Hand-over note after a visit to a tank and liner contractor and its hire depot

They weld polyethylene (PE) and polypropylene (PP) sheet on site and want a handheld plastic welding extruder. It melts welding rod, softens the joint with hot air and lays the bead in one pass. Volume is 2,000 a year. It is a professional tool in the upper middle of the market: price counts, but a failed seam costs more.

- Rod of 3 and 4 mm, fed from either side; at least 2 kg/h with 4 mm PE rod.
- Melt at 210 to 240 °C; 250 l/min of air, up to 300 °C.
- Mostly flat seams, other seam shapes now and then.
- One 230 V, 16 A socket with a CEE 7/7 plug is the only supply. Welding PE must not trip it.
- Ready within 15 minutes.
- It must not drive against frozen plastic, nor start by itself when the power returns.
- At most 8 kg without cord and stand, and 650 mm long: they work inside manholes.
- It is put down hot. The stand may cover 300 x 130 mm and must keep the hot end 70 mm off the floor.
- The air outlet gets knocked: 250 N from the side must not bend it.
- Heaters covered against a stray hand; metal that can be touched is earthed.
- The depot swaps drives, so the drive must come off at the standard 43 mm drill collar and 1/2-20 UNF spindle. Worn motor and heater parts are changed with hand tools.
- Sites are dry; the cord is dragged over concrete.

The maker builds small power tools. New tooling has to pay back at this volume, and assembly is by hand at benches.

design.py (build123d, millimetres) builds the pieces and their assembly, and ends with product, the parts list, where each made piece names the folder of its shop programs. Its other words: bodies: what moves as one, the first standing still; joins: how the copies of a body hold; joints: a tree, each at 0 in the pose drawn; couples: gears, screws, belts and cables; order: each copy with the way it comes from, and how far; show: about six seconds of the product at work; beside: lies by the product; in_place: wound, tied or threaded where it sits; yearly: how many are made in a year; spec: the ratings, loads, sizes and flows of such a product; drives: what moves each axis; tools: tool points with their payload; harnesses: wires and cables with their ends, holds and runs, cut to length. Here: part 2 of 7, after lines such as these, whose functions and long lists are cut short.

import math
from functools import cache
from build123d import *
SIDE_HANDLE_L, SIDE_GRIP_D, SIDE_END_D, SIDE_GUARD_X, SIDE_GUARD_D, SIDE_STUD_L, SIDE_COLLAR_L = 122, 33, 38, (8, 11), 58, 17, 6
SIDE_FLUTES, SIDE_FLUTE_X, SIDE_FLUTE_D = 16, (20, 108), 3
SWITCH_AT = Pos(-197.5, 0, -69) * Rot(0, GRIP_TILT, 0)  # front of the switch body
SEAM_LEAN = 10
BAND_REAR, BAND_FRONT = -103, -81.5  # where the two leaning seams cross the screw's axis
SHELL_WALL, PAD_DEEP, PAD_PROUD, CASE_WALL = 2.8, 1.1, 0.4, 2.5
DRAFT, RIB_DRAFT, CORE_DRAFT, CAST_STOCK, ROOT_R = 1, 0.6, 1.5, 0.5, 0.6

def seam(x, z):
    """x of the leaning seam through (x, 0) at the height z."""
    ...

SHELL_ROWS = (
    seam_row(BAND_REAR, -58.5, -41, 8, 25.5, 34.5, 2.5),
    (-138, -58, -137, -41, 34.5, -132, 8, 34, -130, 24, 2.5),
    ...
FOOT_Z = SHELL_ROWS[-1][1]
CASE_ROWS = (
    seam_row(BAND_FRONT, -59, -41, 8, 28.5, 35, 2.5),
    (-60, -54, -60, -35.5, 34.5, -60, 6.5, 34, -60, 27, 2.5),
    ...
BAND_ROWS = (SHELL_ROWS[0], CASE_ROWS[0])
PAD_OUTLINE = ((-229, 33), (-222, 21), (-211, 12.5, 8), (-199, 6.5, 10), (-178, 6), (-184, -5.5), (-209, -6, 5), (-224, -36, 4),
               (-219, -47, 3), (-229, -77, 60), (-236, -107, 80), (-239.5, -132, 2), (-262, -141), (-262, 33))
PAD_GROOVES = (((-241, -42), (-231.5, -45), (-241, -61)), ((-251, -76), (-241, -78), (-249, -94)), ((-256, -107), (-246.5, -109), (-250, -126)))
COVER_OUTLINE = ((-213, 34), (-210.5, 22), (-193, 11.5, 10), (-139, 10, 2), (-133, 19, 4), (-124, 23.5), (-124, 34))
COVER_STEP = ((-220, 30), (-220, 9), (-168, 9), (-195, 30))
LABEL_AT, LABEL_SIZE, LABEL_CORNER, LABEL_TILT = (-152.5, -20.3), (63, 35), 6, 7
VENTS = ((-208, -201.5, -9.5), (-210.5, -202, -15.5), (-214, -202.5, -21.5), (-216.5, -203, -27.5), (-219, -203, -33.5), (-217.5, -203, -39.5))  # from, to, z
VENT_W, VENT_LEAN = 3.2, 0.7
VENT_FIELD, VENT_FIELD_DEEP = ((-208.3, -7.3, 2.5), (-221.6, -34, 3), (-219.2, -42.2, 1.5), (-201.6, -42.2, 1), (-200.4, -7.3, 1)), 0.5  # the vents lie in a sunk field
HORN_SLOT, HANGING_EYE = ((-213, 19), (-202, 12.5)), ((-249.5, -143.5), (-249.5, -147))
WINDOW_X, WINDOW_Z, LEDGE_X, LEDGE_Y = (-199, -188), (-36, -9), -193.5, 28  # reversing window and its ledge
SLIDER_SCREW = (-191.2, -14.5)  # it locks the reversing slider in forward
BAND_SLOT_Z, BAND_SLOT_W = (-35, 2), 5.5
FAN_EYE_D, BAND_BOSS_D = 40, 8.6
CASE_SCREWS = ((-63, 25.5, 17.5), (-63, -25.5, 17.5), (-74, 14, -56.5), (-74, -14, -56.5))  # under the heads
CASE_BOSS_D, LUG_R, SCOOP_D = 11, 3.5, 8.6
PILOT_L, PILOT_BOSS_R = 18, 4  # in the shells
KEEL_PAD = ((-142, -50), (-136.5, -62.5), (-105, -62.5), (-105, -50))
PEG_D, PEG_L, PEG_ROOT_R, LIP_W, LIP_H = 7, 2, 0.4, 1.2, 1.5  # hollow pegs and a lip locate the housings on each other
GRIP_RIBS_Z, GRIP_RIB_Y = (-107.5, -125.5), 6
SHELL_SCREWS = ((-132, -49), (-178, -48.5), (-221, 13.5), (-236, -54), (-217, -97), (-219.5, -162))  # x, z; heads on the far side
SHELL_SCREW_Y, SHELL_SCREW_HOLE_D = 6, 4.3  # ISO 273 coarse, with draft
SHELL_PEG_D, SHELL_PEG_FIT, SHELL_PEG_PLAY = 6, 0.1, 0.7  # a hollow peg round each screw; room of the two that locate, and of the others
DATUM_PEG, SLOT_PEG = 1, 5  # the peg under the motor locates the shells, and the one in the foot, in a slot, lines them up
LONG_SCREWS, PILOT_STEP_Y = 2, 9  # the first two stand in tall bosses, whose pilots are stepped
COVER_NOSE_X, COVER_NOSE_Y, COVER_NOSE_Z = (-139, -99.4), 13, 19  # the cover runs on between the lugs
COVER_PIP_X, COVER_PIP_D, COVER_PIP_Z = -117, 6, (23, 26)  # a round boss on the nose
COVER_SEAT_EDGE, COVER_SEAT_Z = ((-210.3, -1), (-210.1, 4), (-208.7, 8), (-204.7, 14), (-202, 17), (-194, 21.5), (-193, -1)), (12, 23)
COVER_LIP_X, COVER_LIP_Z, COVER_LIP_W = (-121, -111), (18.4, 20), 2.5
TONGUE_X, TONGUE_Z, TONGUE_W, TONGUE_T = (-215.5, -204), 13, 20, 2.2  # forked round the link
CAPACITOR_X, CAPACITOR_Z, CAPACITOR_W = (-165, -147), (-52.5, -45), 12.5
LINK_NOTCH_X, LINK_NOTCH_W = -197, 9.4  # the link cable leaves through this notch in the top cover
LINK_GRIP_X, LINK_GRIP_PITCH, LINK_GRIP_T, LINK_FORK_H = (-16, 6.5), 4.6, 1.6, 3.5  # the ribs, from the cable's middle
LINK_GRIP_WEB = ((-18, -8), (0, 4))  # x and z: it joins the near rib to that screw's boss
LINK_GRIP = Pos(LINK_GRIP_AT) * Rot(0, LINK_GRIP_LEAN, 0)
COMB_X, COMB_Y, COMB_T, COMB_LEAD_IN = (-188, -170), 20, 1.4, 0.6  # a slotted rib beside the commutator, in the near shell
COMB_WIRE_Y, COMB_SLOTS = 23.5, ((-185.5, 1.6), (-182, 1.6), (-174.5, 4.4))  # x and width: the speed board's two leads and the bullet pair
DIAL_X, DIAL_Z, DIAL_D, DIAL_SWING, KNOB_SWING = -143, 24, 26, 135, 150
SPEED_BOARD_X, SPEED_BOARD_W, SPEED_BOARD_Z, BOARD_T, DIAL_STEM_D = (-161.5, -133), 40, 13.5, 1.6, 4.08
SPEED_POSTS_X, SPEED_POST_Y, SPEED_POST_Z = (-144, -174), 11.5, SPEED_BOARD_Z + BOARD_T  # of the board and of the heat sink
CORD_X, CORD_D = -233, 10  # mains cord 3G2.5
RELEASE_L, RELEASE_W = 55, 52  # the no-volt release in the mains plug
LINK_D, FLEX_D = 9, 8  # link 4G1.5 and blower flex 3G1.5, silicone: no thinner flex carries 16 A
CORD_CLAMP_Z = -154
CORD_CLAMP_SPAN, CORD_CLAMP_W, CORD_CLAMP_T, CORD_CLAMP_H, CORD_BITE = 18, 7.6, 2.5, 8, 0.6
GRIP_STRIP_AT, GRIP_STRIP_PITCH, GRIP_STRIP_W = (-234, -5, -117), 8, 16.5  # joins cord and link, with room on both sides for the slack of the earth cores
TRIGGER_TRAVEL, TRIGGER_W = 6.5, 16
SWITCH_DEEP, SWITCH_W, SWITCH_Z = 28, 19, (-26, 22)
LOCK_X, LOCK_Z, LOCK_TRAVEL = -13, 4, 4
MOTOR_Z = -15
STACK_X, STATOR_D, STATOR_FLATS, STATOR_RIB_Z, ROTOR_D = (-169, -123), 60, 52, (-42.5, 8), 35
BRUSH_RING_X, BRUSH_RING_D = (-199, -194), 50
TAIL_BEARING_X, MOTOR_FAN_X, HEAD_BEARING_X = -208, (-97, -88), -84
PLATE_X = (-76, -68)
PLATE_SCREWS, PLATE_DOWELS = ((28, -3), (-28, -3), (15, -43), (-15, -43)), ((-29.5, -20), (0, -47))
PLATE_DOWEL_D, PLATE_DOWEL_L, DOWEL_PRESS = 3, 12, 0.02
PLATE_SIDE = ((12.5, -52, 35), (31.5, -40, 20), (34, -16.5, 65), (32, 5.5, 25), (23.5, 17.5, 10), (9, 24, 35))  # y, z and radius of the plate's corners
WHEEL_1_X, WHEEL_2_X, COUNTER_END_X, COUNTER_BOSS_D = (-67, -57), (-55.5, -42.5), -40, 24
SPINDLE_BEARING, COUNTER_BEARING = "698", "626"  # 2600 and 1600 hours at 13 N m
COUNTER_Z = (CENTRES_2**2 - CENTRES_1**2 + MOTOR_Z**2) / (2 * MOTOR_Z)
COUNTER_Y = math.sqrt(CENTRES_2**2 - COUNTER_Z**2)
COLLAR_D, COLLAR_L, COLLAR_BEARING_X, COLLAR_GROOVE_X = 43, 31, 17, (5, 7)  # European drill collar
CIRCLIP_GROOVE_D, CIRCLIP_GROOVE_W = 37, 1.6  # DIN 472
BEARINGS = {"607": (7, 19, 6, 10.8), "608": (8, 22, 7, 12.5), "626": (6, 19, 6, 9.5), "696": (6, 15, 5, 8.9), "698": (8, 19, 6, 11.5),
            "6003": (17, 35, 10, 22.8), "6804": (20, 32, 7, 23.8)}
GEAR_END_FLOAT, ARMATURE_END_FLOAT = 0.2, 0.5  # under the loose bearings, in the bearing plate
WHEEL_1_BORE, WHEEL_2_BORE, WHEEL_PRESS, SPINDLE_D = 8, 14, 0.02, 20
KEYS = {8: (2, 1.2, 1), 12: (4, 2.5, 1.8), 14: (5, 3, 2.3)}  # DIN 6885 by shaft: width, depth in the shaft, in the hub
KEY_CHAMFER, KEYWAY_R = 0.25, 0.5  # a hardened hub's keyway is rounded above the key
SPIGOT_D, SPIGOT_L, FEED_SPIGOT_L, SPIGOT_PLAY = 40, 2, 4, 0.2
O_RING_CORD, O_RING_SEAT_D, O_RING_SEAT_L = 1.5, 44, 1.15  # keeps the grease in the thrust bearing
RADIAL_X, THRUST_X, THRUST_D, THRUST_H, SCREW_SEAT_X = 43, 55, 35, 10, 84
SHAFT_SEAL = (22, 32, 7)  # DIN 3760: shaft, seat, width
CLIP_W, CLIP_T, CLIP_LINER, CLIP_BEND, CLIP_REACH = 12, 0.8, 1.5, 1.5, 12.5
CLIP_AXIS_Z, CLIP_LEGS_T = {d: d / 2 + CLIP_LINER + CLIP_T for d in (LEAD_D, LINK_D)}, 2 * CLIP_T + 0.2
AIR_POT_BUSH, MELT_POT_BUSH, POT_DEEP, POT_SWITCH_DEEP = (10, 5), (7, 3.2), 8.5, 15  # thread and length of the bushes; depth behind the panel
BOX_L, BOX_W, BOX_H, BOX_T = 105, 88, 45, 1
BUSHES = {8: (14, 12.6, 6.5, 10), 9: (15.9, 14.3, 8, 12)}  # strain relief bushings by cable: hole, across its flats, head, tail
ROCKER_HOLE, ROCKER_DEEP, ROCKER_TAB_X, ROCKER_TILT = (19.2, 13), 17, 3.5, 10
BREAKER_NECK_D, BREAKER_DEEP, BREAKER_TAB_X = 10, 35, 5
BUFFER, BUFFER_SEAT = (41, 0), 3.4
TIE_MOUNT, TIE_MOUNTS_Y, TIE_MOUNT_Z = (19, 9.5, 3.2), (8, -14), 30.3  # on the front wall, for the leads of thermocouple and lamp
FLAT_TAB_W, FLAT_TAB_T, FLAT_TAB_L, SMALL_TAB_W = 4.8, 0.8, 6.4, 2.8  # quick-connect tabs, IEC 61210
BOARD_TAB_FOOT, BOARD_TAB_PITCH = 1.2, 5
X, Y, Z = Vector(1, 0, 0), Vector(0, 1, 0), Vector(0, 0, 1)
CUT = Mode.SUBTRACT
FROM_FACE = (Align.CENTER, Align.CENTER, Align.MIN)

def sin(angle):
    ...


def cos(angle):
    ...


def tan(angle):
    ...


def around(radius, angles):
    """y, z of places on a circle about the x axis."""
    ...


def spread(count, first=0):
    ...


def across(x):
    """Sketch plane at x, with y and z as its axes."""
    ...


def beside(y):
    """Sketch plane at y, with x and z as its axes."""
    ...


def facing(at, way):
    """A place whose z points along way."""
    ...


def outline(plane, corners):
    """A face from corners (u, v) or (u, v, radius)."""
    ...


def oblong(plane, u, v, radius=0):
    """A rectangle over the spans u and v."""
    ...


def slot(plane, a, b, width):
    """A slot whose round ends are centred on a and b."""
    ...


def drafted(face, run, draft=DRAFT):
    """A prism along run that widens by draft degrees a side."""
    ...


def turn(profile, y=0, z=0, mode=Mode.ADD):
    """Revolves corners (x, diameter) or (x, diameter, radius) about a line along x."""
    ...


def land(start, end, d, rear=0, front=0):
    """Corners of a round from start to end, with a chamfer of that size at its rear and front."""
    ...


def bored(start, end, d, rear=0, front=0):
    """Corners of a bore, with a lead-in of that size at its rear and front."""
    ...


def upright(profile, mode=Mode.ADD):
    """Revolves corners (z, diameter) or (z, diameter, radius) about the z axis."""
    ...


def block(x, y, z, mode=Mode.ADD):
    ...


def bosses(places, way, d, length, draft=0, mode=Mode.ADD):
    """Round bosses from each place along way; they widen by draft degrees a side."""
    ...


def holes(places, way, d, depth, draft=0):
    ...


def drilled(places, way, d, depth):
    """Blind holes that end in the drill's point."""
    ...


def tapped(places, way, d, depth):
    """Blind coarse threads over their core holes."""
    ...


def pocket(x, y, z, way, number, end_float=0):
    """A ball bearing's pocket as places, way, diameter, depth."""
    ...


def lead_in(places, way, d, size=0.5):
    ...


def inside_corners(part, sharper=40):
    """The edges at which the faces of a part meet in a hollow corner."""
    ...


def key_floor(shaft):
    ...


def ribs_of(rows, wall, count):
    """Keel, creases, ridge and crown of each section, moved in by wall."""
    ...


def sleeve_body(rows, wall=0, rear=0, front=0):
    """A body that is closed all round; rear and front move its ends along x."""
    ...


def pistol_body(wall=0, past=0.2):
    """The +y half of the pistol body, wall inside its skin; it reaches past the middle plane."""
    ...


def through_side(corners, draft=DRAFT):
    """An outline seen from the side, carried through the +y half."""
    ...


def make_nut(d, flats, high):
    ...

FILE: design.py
def make_clip_band(d):  # P-clip: the cable runs along y over the origin, the screw stands at +x
    r, bend, end = CLIP_AXIS_Z[d] - CLIP_T / 2, CLIP_BEND + CLIP_T / 2, CLIP_REACH + CLIP_W / 2
    upper = CLIP_LEGS_T - CLIP_T / 2
    fall = math.degrees(math.asin((CLIP_AXIS_Z[d] - upper - bend) / (r + bend)))
    knee = (r + bend) * cos(fall)
    with BuildPart() as band:
        with BuildLine(Plane.XZ) as path:
            Line((end, CLIP_T / 2), (0, CLIP_T / 2))
            CenterArc((0, CLIP_AXIS_Z[d]), r, -90, -270 - fall)
            CenterArc((knee, upper + bend), bend, 180 - fall, 90 + fall)
            Line((knee, upper), (end, upper))
        with BuildSketch(Plane((end, 0, CLIP_T / 2), x_dir=Y, z_dir=-X)):
            Rectangle(CLIP_W, CLIP_T)
        sweep(path=path.line)
        holes([(CLIP_REACH, 0, 0)], Z, 5.3, 3 * CLIP_T)
        fillet(band.edges().filter_by(Axis.Z).group_by(Axis.X)[-1], 0.4 * CLIP_W)
    return band.part


def make_clip_liner(d):
    with BuildPart() as liner:
        with BuildSketch(Plane.YZ) as channel:  # it grips the band's edges
            with Locations((0, (CLIP_T + CLIP_LINER - 0.8) / 2)):
                Rectangle(CLIP_W + 2.4, CLIP_T + CLIP_LINER + 0.8)
            with Locations((0, CLIP_T / 2)):
                Rectangle(CLIP_W + 0.1, CLIP_T + 0.1, mode=CUT)
            with Locations((0, -0.5)):
                Rectangle(CLIP_W - 4, 1.2, mode=CUT)
        extrude(amount=4.7)
        revolve(channel.sketch, Axis((0, 0, CLIP_AXIS_Z[d]), Y), 281)
        split(bisect_by=Plane.XY)
    return liner.part


def make_buffer():  # screw-on rubber foot, hanging from z = 0
    with BuildPart() as buffer:
        upright([(0, 4.3), (0, 20), (-12, 17, 1.26), (-12, 9), (-BUFFER_SEAT, 9), *land(-BUFFER_SEAT, 1 - BUFFER_SEAT, 10.6), (1 - BUFFER_SEAT, 4.3)])
    return buffer.part


def make_buffer_washer():  # moulded into the foot
    with BuildPart() as washer:
        upright([*land(-BUFFER_SEAT, 1 - BUFFER_SEAT, 10.6), (1 - BUFFER_SEAT, 4.3), (-BUFFER_SEAT, 4.3)])
    return washer.part


def make_ring(bore, outside, high):
    with BuildPart() as ring:
        upright([(0, bore), (0, outside), (high, outside), (high, bore)])
    return ring.part


def make_inner_ring(number):
    bore, _, width, shoulder = BEARINGS[number]
    return make_ring(bore, shoulder, width)


def make_outer_ring(number):  # drawn as one with its balls and shields
    _, outside, width, shoulder = BEARINGS[number]
    with BuildPart() as ring:
        upright([(width, shoulder + 0.1), (0, shoulder + 0.1), *land(0, width, outside, 0.3, 0.3)])
    return ring.part


def make_shaft_seal():  # DIN 3760 A; its back on z = 0
    shaft, seat, width = SHAFT_SEAL
    with BuildPart() as seal:
        upright([(0, shaft + 1.5), *land(0, width, seat, 0.5, 0.3), (width, seat - 2.6), (1.5, seat - 2.6), (1.5, shaft + 3.5), (width - 1, shaft + 4.5),
                 (width - 1, shaft + 1.5), (width - 2, shaft), (width - 2.3, shaft), (1.5, shaft + 1.5)])
    return seal.part


def make_o_ring():
    with BuildPart() as ring:
        Torus((SPIGOT_D + O_RING_CORD) / 2, O_RING_CORD / 2)
    return ring.part


def make_thrust_washer(bore, outside):  # 51104, with its back on z = 0
    with BuildPart() as washer:
        upright([(0, bore, 0.5), (0, outside, 0.5), (3.4, outside), (3.4, bore)])
        with Locations((0, 0, THRUST_H / 2 + 0.1)):
            Torus(13.75, 2.89, mode=CUT)
    return washer.part


def make_thrust_balls():
    with BuildPart() as balls:
        upright([(-1, 21.1), (-1, 33.9), (1, 33.9), (1, 21.1)])
        with PolarLocations(13.75, 13):
            Sphere(2.778)
    return balls.part


def make_key(x, length, shaft):  # DIN 6885 A, in its seat
    width = KEYS[shaft][0]
    reach = (length - width) / 2
    with BuildPart() as key:
        extrude(slot(beside(key_floor(shaft)), (x - reach, 0), (x + reach, 0), width), width, dir=Y)
        chamfer(key.faces().filter_by(Plane.XZ).edges(), KEY_CHAMFER)
    return key.part


def make_dowel(d, length):  # ISO 2338
    with BuildPart() as pin:
        upright([(0, 0), (0, 0.8 * d), (0.1 * d, d), (length - 0.1 * d, d), (length, 0.8 * d), (length, 0)])
    return pin.part


def make_circlip():  # DIN 472 35 x 1.5
    with BuildPart() as clip:
        with BuildSketch():
            Circle(18.5)
            with Locations((0.5, 0)):
                Circle(15.6, mode=CUT)
            with Locations((15, 4.5), (15, -4.5)):
                Circle(2.4)
                Circle(1.25, mode=CUT)
            with Locations((17, 0)):
                Rectangle(8, 4, mode=CUT)
        extrude(amount=1.5)
    return clip.part


def flatted(d, flats):
    """A circle with two flats."""
    with BuildSketch(mode=Mode.PRIVATE) as face:
        Circle(d / 2)
        Rectangle(d, flats, mode=Mode.INTERSECT)
    return face.sketch


def make_cord_bush(cord):  # snaps into a wall from z = -1 to 0; its halves close on the cable
    hole, flats, head, tail = BUSHES[cord]
    with BuildPart() as bush:
        upright([(-tail, 0), (-tail, hole - 1.8), (-BOX_T, hole + 1), (-BOX_T, hole - 0.1), (0, hole - 0.1), (0, 0)])
        Box(2 * hole, flats - 0.1, 2 * hole, mode=Mode.INTERSECT)
        extrude(flatted(hole + 3, flats + 2.4), head)
        chamfer(bush.faces().sort_by(Axis.Z)[-1].edges(), 0.8)
        holes([(0, 0, -tail)], Z, cord, tail + head)
        block((-hole, hole), (-0.15, 0.15), (-tail, 0), CUT)
    return bush.part


def make_rocker_switch():  # its rim lies on z = 0, the rocker's pivot on z = 1
    x, y = [size / 2 - 0.1 for size in ROCKER_HOLE]
    with BuildPart() as switch:
        block((-x, x), (-y, y), (6 - ROCKER_DEEP, 0))
        extrude(oblong(Plane.XY, (-10.5, 10.5), (-7.5, 7.5), 1), 2, dir=Z)
        extrude(outline(beside(0), [(x, -1.9), (x + 0.6, -2.4), (x, -8), (-x, -8), (-x - 0.6, -2.4), (-x, -1.9)]), 3, dir=Y, both=True)  # snap wedges
        block((1 - x, x - 1), (0.8 - y, y - 0.8), (-4.5, 2), CUT)
        holes([(0, 0.3 - y, 1)], Y, 1.3, 2 * y - 0.6)
        for tab in (-ROCKER_TAB_X, ROCKER_TAB_X):
            block((tab - 0.4, tab + 0.4), (-2.4, 2.4), (-ROCKER_DEEP, 6 - ROCKER_DEEP))
    return switch.part


def make_rocker():  # level, about its pivot
    x, y = ROCKER_HOLE[0] / 2 - 1.8, ROCKER_HOLE[1] / 2 - 1
    with BuildPart() as rocker:
        extrude(outline(beside(0), [(-x, -2), (x, -2), (x, 2.8, 0.5), (0, 1.3, 10), (-x, 2.8, 0.5)]), y, dir=Y, both=True)
        bosses([(0, -y - 0.5, 0)], Y, 1.2, 2 * y + 1)
    return rocker.part


def make_breaker():  # push to reset; it seats on the panel's back at z = 0
    with BuildPart() as breaker:
        extrude(oblong(Plane.XY, (-11, 11), (-7, 7), 1), BREAKER_DEEP - 8, dir=-Z)
        upright([(0, 0), (0, BREAKER_NECK_D), (4.5, BREAKER_NECK_D), (4.5, 6), (7, 6, 0.8), (7, 0)])
        for tab in (-BREAKER_TAB_X, BREAKER_TAB_X):
            block((tab - 0.4, tab + 0.4), (-3.15, 3.15), (-BREAKER_DEEP, 8 - BREAKER_DEEP))
    return breaker.part


def make_potentiometer(thread_d, bush, switched=False):  # 16 mm; it seats on the panel's back at z = 0
    with BuildPart() as body:
        upright([(-POT_DEEP, 0), (-POT_DEEP, 16.5, 0.8), (0, 16.5), (0, thread_d), (bush, thread_d), (bush, 6.06), (-4, 6.06), (-4, 0)])
        if switched:
            extrude(oblong(Plane.XY.offset(-POT_DEEP), (-5, 5), (-5, 5), 1), POT_SWITCH_DEEP - POT_DEEP, dir=-Z)
            for x in (-3, 3):
                block((x - 1, x + 1), (-9, -5), (1 - POT_SWITCH_DEEP, 1.5 - POT_SWITCH_DEEP))
        block((-7.5, 7.5), (-12.5, -5), (-2.5, -1))
        for x in (-5, 0, 5):
            block((x - 1, x + 1), (-17.5, -12.5), (-2, -1.5))
    return body.part


def make_potentiometer_shaft(length):  # splined 6, drawn plain
    with BuildPart() as shaft:
        upright([(-4, 0), (-4, 6), (length - 0.5, 6), (length, 5), (length, 0)])
        block((-0.6, 0.6), (-4, 4), (length - 6, length), CUT)
    return shaft.part


def make_earth_tag(screw, t):
    with BuildPart() as tag:
        upright([(0, screw + 0.3), (0, 2 * screw), (t, 2 * screw), (t, screw + 0.3)])
        block((-screw / 2, screw / 2), (0.75 * screw, 3 * screw), (0, t))
        barrel = [(0, 1.5 * screw, 0.55 * screw)]
        bosses(barrel, Y, screw, 1.5 * screw)
        holes(barrel, Y, screw - 2 * t, 1.5 * screw)
    return tag.part


def make_board_tab():  # it stands on z = 0, on two pins along x
    with BuildPart() as tab:
        Box(FLAT_TAB_W, FLAT_TAB_T, BOARD_TAB_FOOT + FLAT_TAB_L, align=FROM_FACE)
        chamfer(tab.edges().filter_by(Axis.Y).group_by(Axis.Z)[-1], 0.8)
        Box(BOARD_TAB_PITCH + 2, FLAT_TAB_T, BOARD_TAB_FOOT, align=FROM_FACE)
        with Locations((0, 0, -BOARD_T - 1)), GridLocations(BOARD_TAB_PITCH, 0, 2, 1):
            Box(1, FLAT_TAB_T, BOARD_T + 1, align=FROM_FACE)
    return tab.part


def make_tie_mount():  # stuck on z = 0; the wires run along x, and the tie passes under its bridge
    length, width, high = TIE_MOUNT
    with BuildPart() as mount:
        extrude(oblong(Plane.XY, (-length / 2, length / 2), (-width / 2, width / 2), 1), 1, dir=Z)
        block((-4.5, 4.5), (-2, 2), (1, high))
        block((-3, 3), (-2, 2), (1, high - 1), CUT)
    return mount.part


def make_lamp():
    with BuildPart() as lamp:
        upright([(0, 0), (0, 5.8), (1, 5.8), (1, 5), (8.6, 5, 2.4), (8.6, 0)])
        for x in (-1.25, 1.25):
            block((x - 0.25, x + 0.25), (-0.25, 0.25), (-4, 0))
    return lamp.part


def make_side_handle():  # its stud stands on x = 0, toward -x
    guard, end = SIDE_GUARD_X, SIDE_HANDLE_L
    belly = (end / 2, SIDE_GRIP_D + 0.5, 400)
    with BuildPart() as handle:
        turn([(0, 8), (0, 20, 1), (guard[0], 23, 2), (guard[0], SIDE_GUARD_D), (guard[1], SIDE_GUARD_D), (guard[1] + 1, SIDE_GRIP_D - 4, 3), belly,
              (end - 11, SIDE_GRIP_D - 3, 12), (end - 3, SIDE_END_D), (end, SIDE_END_D - 1, 1.5), (end, SIDE_GRIP_D - 8), (guard[1] + 8, SIDE_GRIP_D - 11, 3),
              (guard[1] + 8, 0), (guard[1], 0), (guard[1], 8)])
        holes([(SIDE_FLUTE_X[0], y, z) for y, z in around(SIDE_GRIP_D / 2, spread(SIDE_FLUTES, 180 / SIDE_FLUTES))], X, SIDE_FLUTE_D, SIDE_FLUTE_X[1] - SIDE_FLUTE_X[0])
    return handle.part


def make_side_handle_stud():  # M8, with a hexagon collar, moulded into the handle
    with BuildPart() as stud:
        turn([(-SIDE_STUD_L, 0), *land(-SIDE_STUD_L, SIDE_GUARD_X[1], 8, rear=1), (SIDE_GUARD_X[1], 0)])
        add(facing((0, 0, 0), -X) * make_nut(7, 13, SIDE_COLLAR_L))
    return stud.part


def make_plug():  # CEE 7/7 with a no-volt release behind its face, which lies on z = 0; the cord along +z
    with BuildPart() as plug:
        with BuildSketch():
            Circle(18.4)
            with Locations((-18.4, 0), (18.4, 0)):
                Rectangle(5, 5.4, mode=CUT)
            with Locations((0, 20.2), (0, -20.2)):
                Rectangle(9, 10, mode=CUT)
        extrude(amount=17.5)
        holes([(0, 10, 0)], Z, 5.2, 16)
        extrude(oblong(Plane.XY.offset(17.5), (-RELEASE_W / 2, RELEASE_W / 2), (-19.75, 19.75), 4), RELEASE_L, dir=Z)
        bosses([(x, -18, 17.5 + RELEASE_L / 2) for x in (-9, 9)], -Y, 10, 3.2)  # its buttons, on and off
        upright([(RELEASE_L + z, d) for z, d in ((17.5, 0), (17.5, 38), (21.5, 38), (38, 19), (38, 12), (62, 12), (62, CORD_D), (54, CORD_D), (54, 0))])
        for k in range(5):
            z, d = RELEASE_L + 39 + 4.8 * k, 16.5 - 0.6 * k
            upright([(z, 11), (z, d), (z + 3, d), (z + 3, 11)])
    return plug.part


def make_plug_contact():  # earth, in the plug's side
    with BuildPart() as contact:
        block((-2.2, 2.2), (15.2, 16), (1, 17.5))
    return contact.part


def make_plug_pin():
    with BuildPart() as pin:
        upright([(-19, 0), (-19, 4.8, 1.7), (0, 4.8), (0, 0)])
    return pin.part


# ======== Drill: housings


def stator_face(x, play=0):
    with BuildSketch(Plane((x, 0, MOTOR_Z), x_dir=Y, z_dir=X)) as face:
        Circle(STATOR_D / 2 + play)
        Rectangle(2 * STATOR_D, STATOR_FLATS + 2 * play, mode=Mode.INTERSECT)
    return face.sketch


def shell_rib(x, z, y=-3):
    """A drafted rib from y out to the wall."""
    return drafted(oblong(beside(y), x, z), Y * (40 - y), RIB_DRAFT)


@cache
def shell_seats():
    """The ribs of the switch; of the stator; of tail bearing and brush ring; and of top cover, capacitor and grip."""
    with BuildPart() as stator:
        add([shell_rib((x - t, x + t), STATOR_RIB_Z) for x, t in ((STACK_X[0], 1.3), (sum(STACK_X) / 2, 0.6), (STACK_X[1], 1.3))])
        with BuildPart(mode=CUT):
            extrude(stator_face(STACK_X[0] - 1, 0.05), STACK_X[1] - STACK_X[0] + 2, dir=X)
            add(drafted(oblong(beside(STATOR_D / 2 + 2), STACK_X, (-50, 20)), -Y * 40, RIB_DRAFT), mode=Mode.INTERSECT)
        extrude(stator_face(STACK_X[0] - 5, -0.9), STACK_X[1] - STACK_X[0] + 10, dir=X, mode=CUT)
    with BuildPart() as tail:
        _, outside, width, _ = BEARINGS["607"]
        add([shell_rib((x - 1.2, x + 1.2), (MOTOR_Z - 12, MOTOR_Z + 12)) for x in (TAIL_BEARING_X, TAIL_BEARING_X + width)])
        holes([(TAIL_BEARING_X - 0.05, 0, MOTOR_Z)], X, outside, width + 3)  # the bearing slides in from the front
        holes([(TAIL_BEARING_X - 5, 0, MOTOR_Z)], X, outside - 3, width + 10)
    with BuildPart() as ring:
        add([shell_rib((BRUSH_RING_X[0] - 1.5, BRUSH_RING_X[1] + 2), (z - 1, z + 1)) for z in (2, -37.5)])
        holes([(BRUSH_RING_X[0] - 0.1, 0, MOTOR_Z)], X, BRUSH_RING_D + 0.2, BRUSH_RING_X[1] - BRUSH_RING_X[0] + 0.2)
        holes([(BRUSH_RING_X[0] - 5, 0, MOTOR_Z)], X, BRUSH_RING_D - 2, 15)
    with BuildPart() as switch:
        add([shell_rib((-SWITCH_DEEP - 1.5, 2.5), (z - 0.8, z + 0.8)) for z in (-16, 15)])
        add(shell_rib((-23, -21.4), (SWITCH_Z[0] - 2.5, SWITCH_Z[1] + 2)))
    with BuildPart() as cover:
        under = TONGUE_Z + TONGUE_T + 0.15
        add(shell_rib((SHELL_SCREWS[2][0], TONGUE_X[0] + 4), (under, under + 1.4), LINK_NOTCH_W / 2 + 0.3))
    with BuildPart() as grip:
        (rear, front), (low, high) = CAPACITOR_X, CAPACITOR_Z
        x, z = (rear + front) / 2, (low + high) / 2
        add([shell_rib((-260, -205), (level - 0.75, level + 0.75), GRIP_RIB_Y) for level in GRIP_RIBS_Z])
        add([shell_rib((rear - 1.8, front + 1.8), (z - 0.7, z + 0.7)), shell_rib((x - 0.7, x + 0.7), (low - 8, high + 1.8))])
        add(drafted(oblong(beside(CAPACITOR_W / 2 + 0.05), (rear - 0.05, front + 0.05), (low - 0.05, high + 0.05)), -Y * 8, RIB_DRAFT), mode=CUT)
    return (SWITCH_AT * switch.part).solids(), stator.solids(), [*tail.solids(), *ring.solids()], [*cover.solids(), *grip.solids()]


def link_ribs(far):
    """They bite the link's sheath in turn from both sides."""
    with BuildPart() as ribs:
        add([shell_rib(LINK_GRIP_X, (z - LINK_GRIP_T / 2, z + LINK_GRIP_T / 2)) for z in ((-LINK_GRIP_PITCH / 2, LINK_GRIP_PITCH / 2) if far else (0,))])
        if not far:
            add(shell_rib(*LINK_GRIP_WEB))
        Cylinder(LINK_D / 2 - CORD_BITE, 2 * LINK_GRIP_PITCH, mode=CUT)
    return (LINK_GRIP * ribs.part).solids()


def link_fork():
    """The near rib's two prongs."""
    spans = [sorted((side * (LINK_D / 2 - CORD_BITE), side * LINK_GRIP_X[1])) for side in (-1, 1)]
    return [LINK_GRIP * drafted(oblong(beside(0), x, (-LINK_GRIP_T / 2, LINK_GRIP_T / 2)), -Y * LINK_FORK_H, -DRAFT) for x in spans]


def wire_comb():
    """It grips the motor's wires and keeps them off the armature."""
    with BuildPart() as comb:
        add(shell_rib(COMB_X, (MOTOR_Z - COMB_T / 2, MOTOR_Z + COMB_T / 2), COMB_Y))
        for x, width in COMB_SLOTS:
            floor, throat = COMB_WIRE_Y + width / 2, COMB_Y + COMB_LEAD_IN
            half = width / 2 + (floor - throat) * tan(RIB_DRAFT)
            side = [(half + COMB_LEAD_IN * tan(30), COMB_Y), (half, throat), (width / 2, floor, 0.4 * width)]
            corners = [(x + u, *rest) for u, *rest in side] + [(x - u, *rest) for u, *rest in side[::-1]]
            extrude(outline(Plane.XY.offset(MOTOR_Z), corners), COMB_T, both=True, mode=CUT)
    return comb.part


def on_shell_screws(y):
    return [(x, y, z) for x, z in SHELL_SCREWS]


def on_seam(x, shift=0):
    """Where the case screws cross a leaning seam, moved along x by shift."""
    return [(seam(x, z) + shift, y, z) for _, y, z in CASE_SCREWS]


def lug_face(x, grow=0, sink=0):
    """Section of the lug round the upper case screw on the +y side."""
    _, y, z = CASE_SCREWS[0]
    side, top = y + CASE_BOSS_D / 2 + grow, z + CASE_BOSS_D / 2 + grow - sink
    return outline(across(x), [(6, 0), (side + 1, 0), (side, top, LUG_R), (6, top + 0.5)])


def keel_lip(play=0):
    """The lip along belly and front of the grip on the +y side of the middle plane, or with play its rebate."""
    outer, inner = [[rib[0] for rib in ribs_of(SHELL_ROWS, wall, 56)] for wall in (SHELL_WALL - LIP_W - 0.1 - play, SHELL_WALL - 0.1 + 5 * play)]
    with BuildPart() as lip:
        sides = [Edge.make_spline([p - Y * play for p in spots]) for spots in (outer, inner)]
        extrude(Face(Wire([*sides, *[Edge.make_line(sides[0] @ end, sides[1] @ end) for end in (0, 1)]])), LIP_H + 2 * play, dir=Y)
        add([shell_rib((-176 - play, -146 + play), (-70, -50)), shell_rib((-230, -200), (-150 - play, -109 + play))], mode=Mode.INTERSECT)
    return lip.solids()


def pad_pockets():
    """They core out the pads that take the case screws."""
    ((top, _), (rear, under), *_), (_, y, z) = KEEL_PAD, CASE_SCREWS[0]
    lower = [(top + SHELL_WALL, -50), (rear + 2, under + SHELL_WALL), (-100, under + SHELL_WALL), (-100, -50)]
    upper = [(-133, z - 5), (-133, z - 3), (-121.5, z + 3), (-97, z + 3), (-97, z - 5)]
    return [drafted(outline(beside(-2), corners), Y * (side + 4.7), -DRAFT) for corners, side in ((lower, CASE_SCREWS[2][1]), (upper, y))]


def cover_nose(end):
    """The +y half of the room for the top cover's nose."""
    return drafted(oblong(beside(COVER_NOSE_Y), (COVER_NOSE_X[0], end), (COVER_NOSE_Z, 34)), -Y * (COVER_NOSE_Y + 4))


@cache
def shell_notches(far):
    """The openings that are cut from the middle plane outward."""
    trigger = SWITCH_AT * drafted(oblong(beside(TRIGGER_W / 2 + 0.5), (-1, 19), (-24, 19.5)), -Y * 12)
    switch = SWITCH_AT * drafted(oblong(beside(SWITCH_W / 2 + 0.05), (-SWITCH_DEEP - 0.05, 0.05), (SWITCH_Z[0] - 0.05, SWITCH_Z[1] + 0.05)), -Y * 12, RIB_DRAFT)
    cord = Solid.make_cylinder(7.5, SHELL_WALL + 2, Plane((CORD_X, 0, FOOT_Z - 1)))
    seat_edge = Solid.extrude(outline(Plane.XY.offset(COVER_SEAT_Z[0]), COVER_SEAT_EDGE), Z * (COVER_SEAT_Z[1] - COVER_SEAT_Z[0]))
    return [through_side(COVER_OUTLINE, -DRAFT) + cover_nose(BAND_FRONT) + seat_edge, trigger, switch, cord, *(keel_lip(0.1) if far else ())]


def shell_counterbores():
    with BuildPart() as bores:
        bosses(on_shell_screws(SHELL_SCREW_Y), Y, 7, 40, RIB_DRAFT)
    return bores.solids()


@cache
def shell_windows(far):
    """The openings that are cut from the outside inward."""
    with BuildPart() as windows:
        for start, end, z in VENTS:
            low, high = z - VENT_W / 2, z + VENT_W / 2
            add(drafted(outline(beside(12), [(start - VENT_LEAN, low, ROOT_R), (end, low, ROOT_R), (end, high, ROOT_R), (start + VENT_LEAN, high, ROOT_R)]), Y * 25))
        add(drafted(slot(beside(5), *HORN_SLOT, 1.6), Y * 25))
        add(pistol_body(SHELL_WALL + 0.3, 1), mode=CUT)
        add(drafted(slot(beside(0), *HANGING_EYE, 2.6), Y * 25))
        add(drafted(oblong(beside(22), (WINDOW_X[0], LEDGE_X), (WINDOW_Z[0] + 0.2, WINDOW_Z[1] - 0.2)), Y * 10))
        add(drafted(oblong(beside(LEDGE_Y), WINDOW_X, WINDOW_Z), Y * 15))
        if far:
            add(shell_counterbores())
            bosses([(SWITCH_AT * Pos(LOCK_X, 9, LOCK_Z)).position], Y, 9.2, 25, RIB_DRAFT)
        else:
            holes(SLIDER_BOSS, Y, SLIDER_BOSS_D, SLIDER_BOSS_L, DRAFT)  # the slider's boss stays whole
    return windows.solids()


def case_screw_pilots(far):
    """The near shell takes the fan band's pegs; the far one is laid on after the band."""
    with BuildPart() as pilots:
        bosses(on_seam(BAND_REAR, 1)[::2], -X, 3.3, PILOT_L + 1, -RIB_DRAFT)
        if not far:
            bosses(on_seam(BAND_REAR, -PEG_L - 0.3)[::2], X, PEG_D, PEG_L + 2, DRAFT)
            bosses(on_seam(BAND_REAR, -0.6)[::2], seam_plane(BAND_REAR).z_dir, PEG_D - 0.4, 1, 45)  # clears the peg's root
    return pilots.solids()


CORD_CLAMP_Y = CORD_D / 2 + CORD_CLAMP_T  # its back

CORD_CLAMP_SCREWS = [(CORD_X + side * CORD_CLAMP_SPAN / 2, CORD_CLAMP_Y, CORD_CLAMP_Z) for side in (-1, 1)]
CORD_CLAMP_BOSSES = [(x, CORD_CLAMP_H - y, z) for x, y, z in CORD_CLAMP_SCREWS]
GRIP_STRIP_BOSSES = [(GRIP_STRIP_AT[0] + side * GRIP_STRIP_PITCH / 2, -GRIP_STRIP_AT[1], GRIP_STRIP_AT[2]) for side in (-1, 1)]
SLIDER_BOSS, SLIDER_BOSS_D, SLIDER_BOSS_L = [(SLIDER_SCREW[0], LEDGE_Y - 6, SLIDER_SCREW[1])], 5, 5


@cache
def ribbed_room():
    """The hollow that both half shells share."""
    (_, top_y, top_z), _, (_, low_y, low_z), _ = CASE_SCREWS
    (x, top), (_, low) = HANGING_EYE
    with BuildPart() as room:
        add(pistol_body(SHELL_WALL, 1))
        wall, (switch_ribs, stator_ribs, tail_ribs, light_ribs) = room.faces().sort_by_distance((TAIL_BEARING_X, 25, MOTOR_Z))[0], shell_seats()
        add(switch_ribs, mode=CUT)
        fillet(room.edges(Select.NEW).filter_by_position(Axis.Y, 0, 40), ROOT_R)
        add(stator_ribs, mode=CUT)
        fillet([edge for edge in room.edges(Select.NEW) if math.hypot((edge @ 0.5).Y, (edge @ 0.5).Z - MOTOR_Z) > STATOR_D / 2 + 1], ROOT_R)
        add(tail_ribs, mode=CUT)
        fillet([edge for edge in room.edges(Select.NEW) if wall.distance_to(edge @ 0.5) < 0.01], ROOT_R)
        add(light_ribs, mode=CUT)
        add(pad_pockets())
        for reach, r in ((PILOT_L + 1.5, PILOT_BOSS_R), (PEG_L + 2.5, PEG_D / 2 + 1.4)):  # round the pilots, and wider round the pegs
            add([shell_rib((seam(BAND_REAR, top_z) - reach, -90), (top_z - r, 35), top_y - r),
                 shell_rib((seam(BAND_REAR, low_z) - reach, -95), (-70, low_z + r), low_y - r)], mode=CUT)
        add([shell_rib((COVER_LIP_X[0] + 3, COVER_LIP_X[0] + 4.6), (13.5, COVER_LIP_Z[0] - 0.2)),
             shell_rib((LEDGE_X - 0.5, WINDOW_X[1] + 1.5), (WINDOW_Z[0] - 1.5, WINDOW_Z[1] + 1.5), LEDGE_Y - 2),
             drafted(oblong(beside(-3), (x - 10, x + 3.2), (low - 3.2, top + 3.2), 3.2), Y * 25)], mode=CUT)
    return room.part


@cache
def shell_room(far):
    """The hollow with the screws' bosses. The far shell takes the screws' heads, the near one cord clamp, terminal strip and wires."""
    with BuildPart() as room:
        add(ribbed_room())
        places, d = on_shell_screws(-3), 10 if far else 7
        holes(places[1:LONG_SCREWS], Y, d, 43, RIB_DRAFT)
        fillet(room.edges(Select.NEW).filter_by_position(Axis.Y, 0, 40), ROOT_R)  # this tall boss stands free of the pad
        holes(places[:1] + places[LONG_SCREWS:], Y, d, 43, RIB_DRAFT)
        add(link_ribs(far), mode=CUT)
        if not far:
            holes(SLIDER_BOSS, Y, SLIDER_BOSS_D, SLIDER_BOSS_L, DRAFT)
            holes(CORD_CLAMP_BOSSES, Y, 6, 25, RIB_DRAFT)
            holes(GRIP_STRIP_BOSSES, Y, 5, 25, RIB_DRAFT)
            add(shell_rib([x for x, _, _ in CORD_CLAMP_SCREWS], (CORD_CLAMP_Z - 0.8, CORD_CLAMP_Z + 0.8), CORD_D / 2 - CORD_BITE), mode=CUT)  # the cord's bed
            add(wire_comb(), mode=CUT)
    return room.part


@cache
def shell_envelope():
    """The solid +y half, with pads for the gear case screws."""
    with BuildPart() as envelope:
        add(drafted(outline(beside(-2), KEEL_PAD), Y * (CASE_SCREWS[2][1] + CASE_BOSS_D / 2 + 1.5), -DRAFT))
        fillet(envelope.faces().sort_by(Axis.Y)[-1].edges().sort_by(Axis.Z)[0], 4)
        loft([lug_face(-92), lug_face(-121), lug_face(-136, -3, 7.5)], ruled=True)
        split(bisect_by=seam_plane(BAND_REAR - 0.05), keep=Keep.BOTTOM)
        add(pistol_body())
    return envelope.part


@cache
def shell_outside():
    """The same with the recess for the grip pad and the field of the vents."""
    with BuildPart() as field:
        add(drafted(outline(beside(10), VENT_FIELD), Y * 20))
        add(pistol_body(VENT_FIELD_DEEP, 0.6), mode=CUT)
    with BuildPart() as recess:
        add(through_side(PAD_OUTLINE))
        add(pistol_body(PAD_DEEP, 0.6), mode=CUT)
    with BuildPart() as outside:
        add(shell_envelope())
        add(recess.part, mode=CUT)
        add(field.part, mode=CUT)
    return outside.part


def shell_pegs(far):
    """What reaches across the middle plane."""
    with BuildPart() as pegs:
        add([lip.mirror(Plane.XZ) for lip in keel_lip()])
        bosses(on_shell_screws(0), -Y, SHELL_PEG_D, PEG_L, -DRAFT)
        add(link_fork())
    return [] if far else pegs.solids()


def peg_sockets():
    """The far shell's sockets: a close one, a slot that points at it, and four with play for the shrinkage."""
    places, close, deep = on_shell_screws(0), SHELL_PEG_D + SHELL_PEG_FIT, PEG_L + 0.2
    foot = Vector(SHELL_SCREWS[SLOT_PEG])
    reach = (foot - SHELL_SCREWS[DATUM_PEG]).normalized() * (SHELL_PEG_PLAY / 2)
    bosses([places[DATUM_PEG]], Y, close, deep, -DRAFT)
    add(drafted(slot(beside(0), foot - reach, foot + reach, close), Y * deep, -DRAFT))
    bosses([place for k, place in enumerate(places) if k not in (DATUM_PEG, SLOT_PEG)], Y, SHELL_PEG_D + SHELL_PEG_PLAY, deep, -DRAFT)


def shell_screw_holes(far):
    with BuildPart() as pins:
        if far:
            bosses(on_shell_screws(0), Y, SHELL_SCREW_HOLE_D, SHELL_SCREW_Y, -RIB_DRAFT)
            peg_sockets()
        else:
            bosses(on_shell_screws(-PEG_L), Y, 3, 28, -RIB_DRAFT)
            add(pistol_body(SHELL_WALL, 3), mode=Mode.INTERSECT)
            bosses(on_shell_screws(-PEG_L)[:LONG_SCREWS], Y, 4, PEG_L + PILOT_STEP_Y, -RIB_DRAFT)
            bosses(CORD_CLAMP_BOSSES, Y, 2.4, 9, -RIB_DRAFT)
            bosses(SLIDER_BOSS + GRIP_STRIP_BOSSES, Y, 1.9, 7, -RIB_DRAFT)
    return pins.solids()


def shell_half(far):
    """A half shell on the +y side."""
    with BuildPart() as shell:
        add(shell_outside())
        add(shell_room(far), mode=CUT)
        add([*shell_notches(far), *shell_windows(far), *case_screw_pilots(far)], mode=CUT)
        split(bisect_by=Plane.ZX)
        add(shell_pegs(far))
        add(shell_screw_holes(far), mode=CUT)
    return shell.part


def make_left_shell():
    return shell_half(far=True)


def make_right_shell():
    return mirror(shell_half(far=False), Plane.XZ)


def grip_pad(far):
    with BuildPart() as grooves:
        add([drafted(slot(beside(-0.1), point, end, width), Y * 25) for back, point, tail in PAD_GROOVES for end, width in ((back, 1), (tail, 0.6))])
        add(pistol_body(), mode=CUT)
    with BuildPart() as pad:
        add(pistol_body(-PAD_PROUD))
        add(through_side(PAD_OUTLINE), mode=Mode.INTERSECT)
        add(pistol_body(PAD_DEEP, 0.6), mode=CUT)
        add(grooves.part, mode=CUT)
        if far:
            add(shell_counterbores(), mode=CUT)
        split(bisect_by=Plane.ZX)
    return pad.part


def make_left_grip_pad():
    return grip_pad(far=True)


def make_right_grip_pad():
    return mirror(grip_pad(far=False), Plane.XZ)


def link_slot():
    return drafted(slot(Plane.XY.offset(26), (TONGUE_X[0] - 1, 0), (LINK_NOTCH_X, 0), LINK_NOTCH_W), -Z * 16)


SPEED_POSTS = [(x, side * SPEED_POST_Y, SPEED_POST_Z) for x in SPEED_POSTS_X for side in (1, -1)]
COVER_PIP_CORE = ([(COVER_PIP_X, 0, COVER_PIP_Z[1] - SHELL_WALL + 0.3)], -Z, COVER_PIP_D - 3, 2.5, 30)


def make_top_cover():
    (tip, root), half = TONGUE_X, TONGUE_W / 2
    with BuildPart() as extent:
        add(through_side(COVER_OUTLINE, -DRAFT))
        add(drafted(oblong(Plane.XY.offset(COVER_NOSE_Z), COVER_NOSE_X, (-3, COVER_NOSE_Y - 0.05)), Z * 10, -DRAFT))
    with BuildPart() as tongue:  # on a leg
        low, high = TONGUE_Z, TONGUE_Z + TONGUE_T
        section = [(tip, low), (root + 0.85, low - 0.15, 2), (root + 1, 21.6), (root - 1, 21.6), (root - 0.85, high + 0.15, 1), (tip, high)]
        extrude(outline(beside(0), section), TONGUE_W, dir=Y, both=True)
        add(drafted(oblong(Plane.XY.offset(low - 1), (tip - 1, root + 2), (-half, half)), Z * 11), mode=Mode.INTERSECT)
    with BuildPart() as cover:
        add(pistol_body(-PAD_PROUD))
        add(through_side(COVER_STEP), mode=Mode.INTERSECT)
        add(pistol_body())
        add(extent.part, mode=Mode.INTERSECT)
        add(pistol_body(SHELL_WALL, 1), mode=CUT)
        (under, top), side, edge = COVER_LIP_Z, COVER_NOSE_Y - 0.05, COVER_NOSE_Y + COVER_LIP_W  # a lip hooks under each shell
        hook = [(side - 2, under, 1), (edge, under), (edge, top), (side, top), (side - 0.1, top + 2), (side - 4, top + 2), (side - 2.05, top - 0.1, 1)]
        extrude(outline(across(COVER_LIP_X[0]), hook), COVER_LIP_X[1] - COVER_LIP_X[0], dir=X)
        add(tongue.part)
        bosses(SPEED_POSTS[::2], Z, 4.6, 5.6, DRAFT)
        split(bisect_by=Plane.ZX)
        fillet(inside_corners(cover.part).filter_by_position(Axis.X, tip, COVER_NOSE_X[0] - 1), ROOT_R)
        mirror(about=Plane.XZ)
        bosses([(COVER_PIP_X, 0, COVER_PIP_Z[1])], -Z, COVER_PIP_D, COVER_PIP_Z[1] - COVER_PIP_Z[0], 10)
        holes(*COVER_PIP_CORE)
        holes(SPEED_POSTS, Z, 1.85, 5.3, -RIB_DRAFT)
        holes([(DIAL_X, 0, 18)], Z, DIAL_STEM_D + 0.5, 10)
        add(link_slot(), mode=CUT)
    return cover.part


def make_rating_label():
    with BuildSketch(beside(20)) as octagon:
        with Locations(LABEL_AT):
            Rectangle(*LABEL_SIZE, rotation=-LABEL_TILT)
        chamfer(octagon.vertices(), LABEL_CORNER)
    with BuildPart() as label:
        add(pistol_body(-PAD_PROUD))
        extrude(octagon.sketch, 20, dir=Y, mode=Mode.INTERSECT)
        add(pistol_body(-0.04, 0.3), mode=CUT)
    return mirror(label.part, Plane.XZ)


def seam_plane(x):
    """The leaning plane through (x, 0, 0); it looks forward."""
    return Plane((x, 0, 0), z_dir=(cos(SEAM_LEAN), 0, -sin(SEAM_LEAN)))


def between_seams(rear, front):
    """The slab between two leaning planes."""
    return Solid.extrude(outline(beside(-50), [(seam(x, z), z) for x, z in ((rear, -70), (front, -70), (front, 40), (rear, 40))]), Y * 100)


def case_lugs(rear, front):
    """The four lugs round the case screws between two seams; they are thickest at the seam of band and gear case."""
    way = X if front > BAND_FRONT else -X
    (top, _, _), _, *lower = on_seam(BAND_FRONT, -2 * way.X)
    end = CASE_SCREWS[0][0] if way is X else rear
    with BuildPart() as lugs:
        loft([lug_face(top - 2 * way.X, 0.4), lug_face(end)], ruled=True)
        mirror(about=Plane.XZ)
        bosses(lower, way, CASE_BOSS_D, CASE_SCREWS[2][0] - lower[0][0] if way is X else 30, -DRAFT)
        add(between_seams(rear, front), mode=Mode.INTERSECT)
    return lugs.part


def band_outlets():
    (low, high), edge = BAND_SLOT_Z, BAND_FRONT - BAND_SLOT_W
    corners = [(seam(edge, low), low, ROOT_R), (seam(BAND_FRONT + 1, low), low - 1), (seam(BAND_FRONT + 1, high), high + 2), (seam(edge, high), high - 1, ROOT_R)]
    return Solid.extrude(outline(beside(-45), corners), Y * 90)


def lug_pocket(grow=0):
    """It cores out the band's upper lugs."""
    _, y, z = CASE_SCREWS[0]
    return drafted(oblong(across(BAND_REAR), (-y, y), (0, z + 3 + grow)), X * 30)


def make_fan_band():
    starts, lip = on_seam(BAND_REAR, -PEG_L), MOTOR_FAN_X[0] + 0.5
    with BuildPart() as room:
        add(lug_pocket())
        add(sleeve_body(BAND_ROWS, CASE_WALL, 1, 1))
        add(between_seams(BAND_REAR + 2.2, BAND_FRONT + 0.5), mode=Mode.INTERSECT)
        add([drafted(slot(across(x), (y, z), (y, z + 10), BAND_BOSS_D), X * 30, -RIB_DRAFT) for x, y, z in starts[:2]], mode=CUT)
        holes(starts[2:], X, BAND_BOSS_D, 30, -RIB_DRAFT)
        holes([(lip, 0, MOTOR_Z)], -X, FAN_EYE_D + 3.6, 15, DRAFT)  # leads the air into the fan
    with BuildPart() as band:
        add(sleeve_body(BAND_ROWS))
        add(case_lugs(BAND_REAR, BAND_FRONT))
        add(room.part, mode=CUT)
        fillet(inside_corners(band.part), ROOT_R)
        bosses(starts[1::2], X, PEG_D - 0.1, PEG_L + 1, DRAFT)
        bosses(on_seam(BAND_FRONT, PEG_L), -X, PEG_D - 0.1, PEG_L + 1, DRAFT)
        fillet(inside_corners(band.part), PEG_ROOT_R)
        holes([(lip, 0, MOTOR_Z)], -X, FAN_EYE_D, 20, DRAFT)
        holes(starts, X, 4.3, 30, RIB_DRAFT)
        add(band_outlets(), mode=CUT)
    return band.part


def driver_scoops(x, grow=0):
    """The flutes that lead a driver to the four case screws, from x forward."""
    (_, y, z), r = CASE_SCREWS[0], SCOOP_D / 2 + grow
    with BuildPart() as scoops:
        add(drafted(outline(across(x), [(y - r, z - r, r), (45, z - r), (45, 35), (y - r, 35)]), X * -x))
        mirror(about=Plane.XZ)
        bosses([(seat + x - CASE_SCREWS[0][0], y, z) for seat, y, z in CASE_SCREWS[2:]], X, 2 * r, -x, DRAFT)
    return scoops.part


COLLAR_SEAT_D, CIRCLIP_X = BEARINGS["6003"][1], COLLAR_BEARING_X + BEARINGS["6003"][2]
COLLAR_OUTSIDE = ([(0, COLLAR_D + 3)] + land(0, COLLAR_GROOVE_X[0], COLLAR_D, front=0.5) + land(*COLLAR_GROOVE_X, COLLAR_D - 1.5)
                  + land(COLLAR_GROOVE_X[1], COLLAR_L, COLLAR_D, 0.5, 0.8))
COLLAR_INSIDE = ([(COLLAR_BEARING_X, COLLAR_SEAT_D - 3.5)] + bored(COLLAR_BEARING_X, CIRCLIP_X, COLLAR_SEAT_D) + bored(CIRCLIP_X, CIRCLIP_X + CIRCLIP_GROOVE_W, CIRCLIP_GROOVE_D)
                 + bored(CIRCLIP_X + CIRCLIP_GROOVE_W, COLLAR_L, COLLAR_SEAT_D, front=0.5))
COUNTER_POCKET = pocket(COUNTER_END_X, COUNTER_Y, COUNTER_Z, X, COUNTER_BEARING)
THROAT_X, THROAT_D = -1, SPINDLE_D + 2  # the two cores meet in the front wall
CASE_THREADS = ([(PLATE_X[1], y, z) for y, z in PLATE_SCREWS], X, 4, 10)
CASE_DOWEL_HOLES = ([(PLATE_X[1] + 0.5, y, z) for y, z in PLATE_DOWELS], X, PLATE_DOWEL_D - DOWEL_PRESS, PLATE_DOWEL_L / 2)


def case_front(shift=0):
    """What lies ahead of the inside of the gear case's front wall."""
    return Solid.extrude(outline(beside(-40), [(shift - 3.5, 40), (shift - 3.5, -21), (shift - 12, -45), (1, -45), (1, 40)]), Y * 80)


@cache
def gear_case_room():
    """The hollow of the casting, with its bosses and ribs, up to the throat."""
    middle = Vector(0, MOTOR_Z)

    def tied(x, spot, width):
        """A rib from a spot out to the wall."""
        return drafted(slot(across(x), spot, spot + (spot - middle).normalized() * 30, width), X * -x, DRAFT)

    with BuildPart() as counter_core:
        bosses([(COUNTER_END_X - 1, COUNTER_Y, COUNTER_Z)], X, BEARINGS[COUNTER_BEARING][1] - 2, -COUNTER_END_X, -CORE_DRAFT)
        add(sleeve_body(CASE_ROWS, CASE_WALL, -1, 0), mode=Mode.INTERSECT)
        add(case_front(), mode=CUT)
    with BuildPart() as room:
        add(sleeve_body(CASE_ROWS, CASE_WALL, -1, 0))
        with Locations(Plane(COUNTER_POCKET[0][0], x_dir=(0, -COUNTER_Y, -COUNTER_Z), z_dir=X)):  # the countershaft's boss
            Cone(COUNTER_BOSS_D / 2, COUNTER_BOSS_D / 2 + 45 * tan(CORE_DRAFT), 45, align=FROM_FACE, mode=CUT)
        fillet(room.edges(Select.NEW), 1)
        add(case_front(), mode=CUT)
        fillet(room.edges(Select.NEW), 0.8)
        add([driver_scoops(BAND_FRONT - 5, CASE_WALL - 0.4), *[tied(PLATE_X[1] + 1, Vector(spot), 8) for spot in PLATE_SCREWS],
             *[tied(PLATE_X[1] + 0.5, Vector(spot), 6.5) for spot in PLATE_DOWELS]], mode=CUT)
        fillet(room.edges(Select.NEW).sort_by(Axis((0, 0, 0), (1, 2, 3))), 0.8)
        holes([(PLATE_X[1] - CAST_STOCK, y, z) for y, z in PLATE_SCREWS], X, 7.6, 2, 3)
        add(counter_core.part)
        bosses([(THROAT_X, 0, 0)], -X, THROAT_D, 2 * CASE_WALL, CORE_DRAFT)
    return room.part


@cache
def gear_case_casting():
    """The gear case as it leaves the die."""
    end, shoulder, outside, seat = COLLAR_L + CAST_STOCK, COLLAR_BEARING_X + CAST_STOCK, COLLAR_D + 0.6, COLLAR_SEAT_D - 0.6
    with BuildPart() as casting:
        add(sleeve_body(CASE_ROWS))
        extrude(outline(beside(0), [(0.2, -22), (-5, -36), (1, -36)]), 30, dir=Y, both=True, mode=CUT)  # chin
        add(case_lugs(BAND_FRONT, 0))
        add(driver_scoops(CASE_SCREWS[0][0]), mode=CUT)
        bosses([(end, 0, 0)], -X, outside, end + 3, DRAFT)
        holes([(end, 0, 0)], -X, seat, end - shoulder, -2)
        turn([(shoulder, 0), (shoulder, COLLAR_SEAT_D - 3), (THROAT_X, COLLAR_SEAT_D - 4, 1.5), (THROAT_X, 0)], mode=CUT)
        add(gear_case_room(), mode=CUT)
        holes(CASE_SCREWS, -X, 4.3, 25, CORE_DRAFT)
        holes(on_seam(BAND_FRONT, PEG_L + 0.3), -X, PEG_D + 0.1, PEG_L + 2, 3)
        holes(on_seam(BAND_FRONT, 0.6), -seam_plane(BAND_FRONT).z_dir, PEG_D - 0.2, 1, 45)  # clears the peg's root
    return casting.part


def make_gear_case():
    with BuildPart() as case:
        add(gear_case_casting())
        turn([(0, 50), *COLLAR_OUTSIDE, *COLLAR_INSIDE[::-1], (COLLAR_BEARING_X, 0), (COLLAR_L + 1, 0), (COLLAR_L + 1, 50)], mode=CUT)
        holes(CASE_THREADS[0], -X, 9, 1)
        tapped(*CASE_THREADS)
        places, way, d, depth = CASE_DOWEL_HOLES
        drilled(places, way, round(d - 0.1, 1), depth + 1)
        holes(*CASE_DOWEL_HOLES)
        holes(*COUNTER_POCKET)
        lead_in(*COUNTER_POCKET[:3])
    return case.part


def plate_face(x, grow=0):
    """The bearing plate's outline, moved outward by grow."""
    (_, y, z), r = CASE_SCREWS[0], 8 - grow
    with BuildSketch(across(x)) as face:
        add(outline(Plane.XY, [*PLATE_SIDE, *[(-u, v, radius) for u, v, radius in PLATE_SIDE[::-1]]]))
        if grow:
            offset(amount=grow)
        with Locations(*[seat[1:] for seat in CASE_SCREWS[2:]]):
            Circle(r, mode=CUT)
        with Locations((y + r, z + r), (-y - r, z + r)):
            RectangleRounded(4 * r, 4 * r, r, mode=CUT)
    return face.sketch


HEAD_BOSS_D = BEARINGS["608"][1] + 6
HEAD_POCKET = pocket(HEAD_BEARING_X, 0, MOTOR_Z, X, "608", ARMATURE_END_FLOAT)
GEAR_POCKETS = (pocket(PLATE_X[1], 0, 0, -X, SPINDLE_BEARING, GEAR_END_FLOAT), pocket(PLATE_X[1], COUNTER_Y, COUNTER_Z, -X, COUNTER_BEARING, GEAR_END_FLOAT))
PINION_HOLE = ([(HEAD_BEARING_X, 0, MOTOR_Z)], X, 8.5, PLATE_X[1] - HEAD_BEARING_X)
PLATE_HOLES, PLATE_DOWEL_HOLES = [([(PLATE_X[1], y, z) for y, z in spots], -X, d, PLATE_X[1] - PLATE_X[0]) for spots, d in ((PLATE_SCREWS, 4.5), (PLATE_DOWELS, PLATE_DOWEL_D + 0.02))]


def ring_relief(places, way, d, depth):
    """The step under a pocket that keeps its floor off the inner ring."""
    return places, way, round(d - 3), depth + 0.5
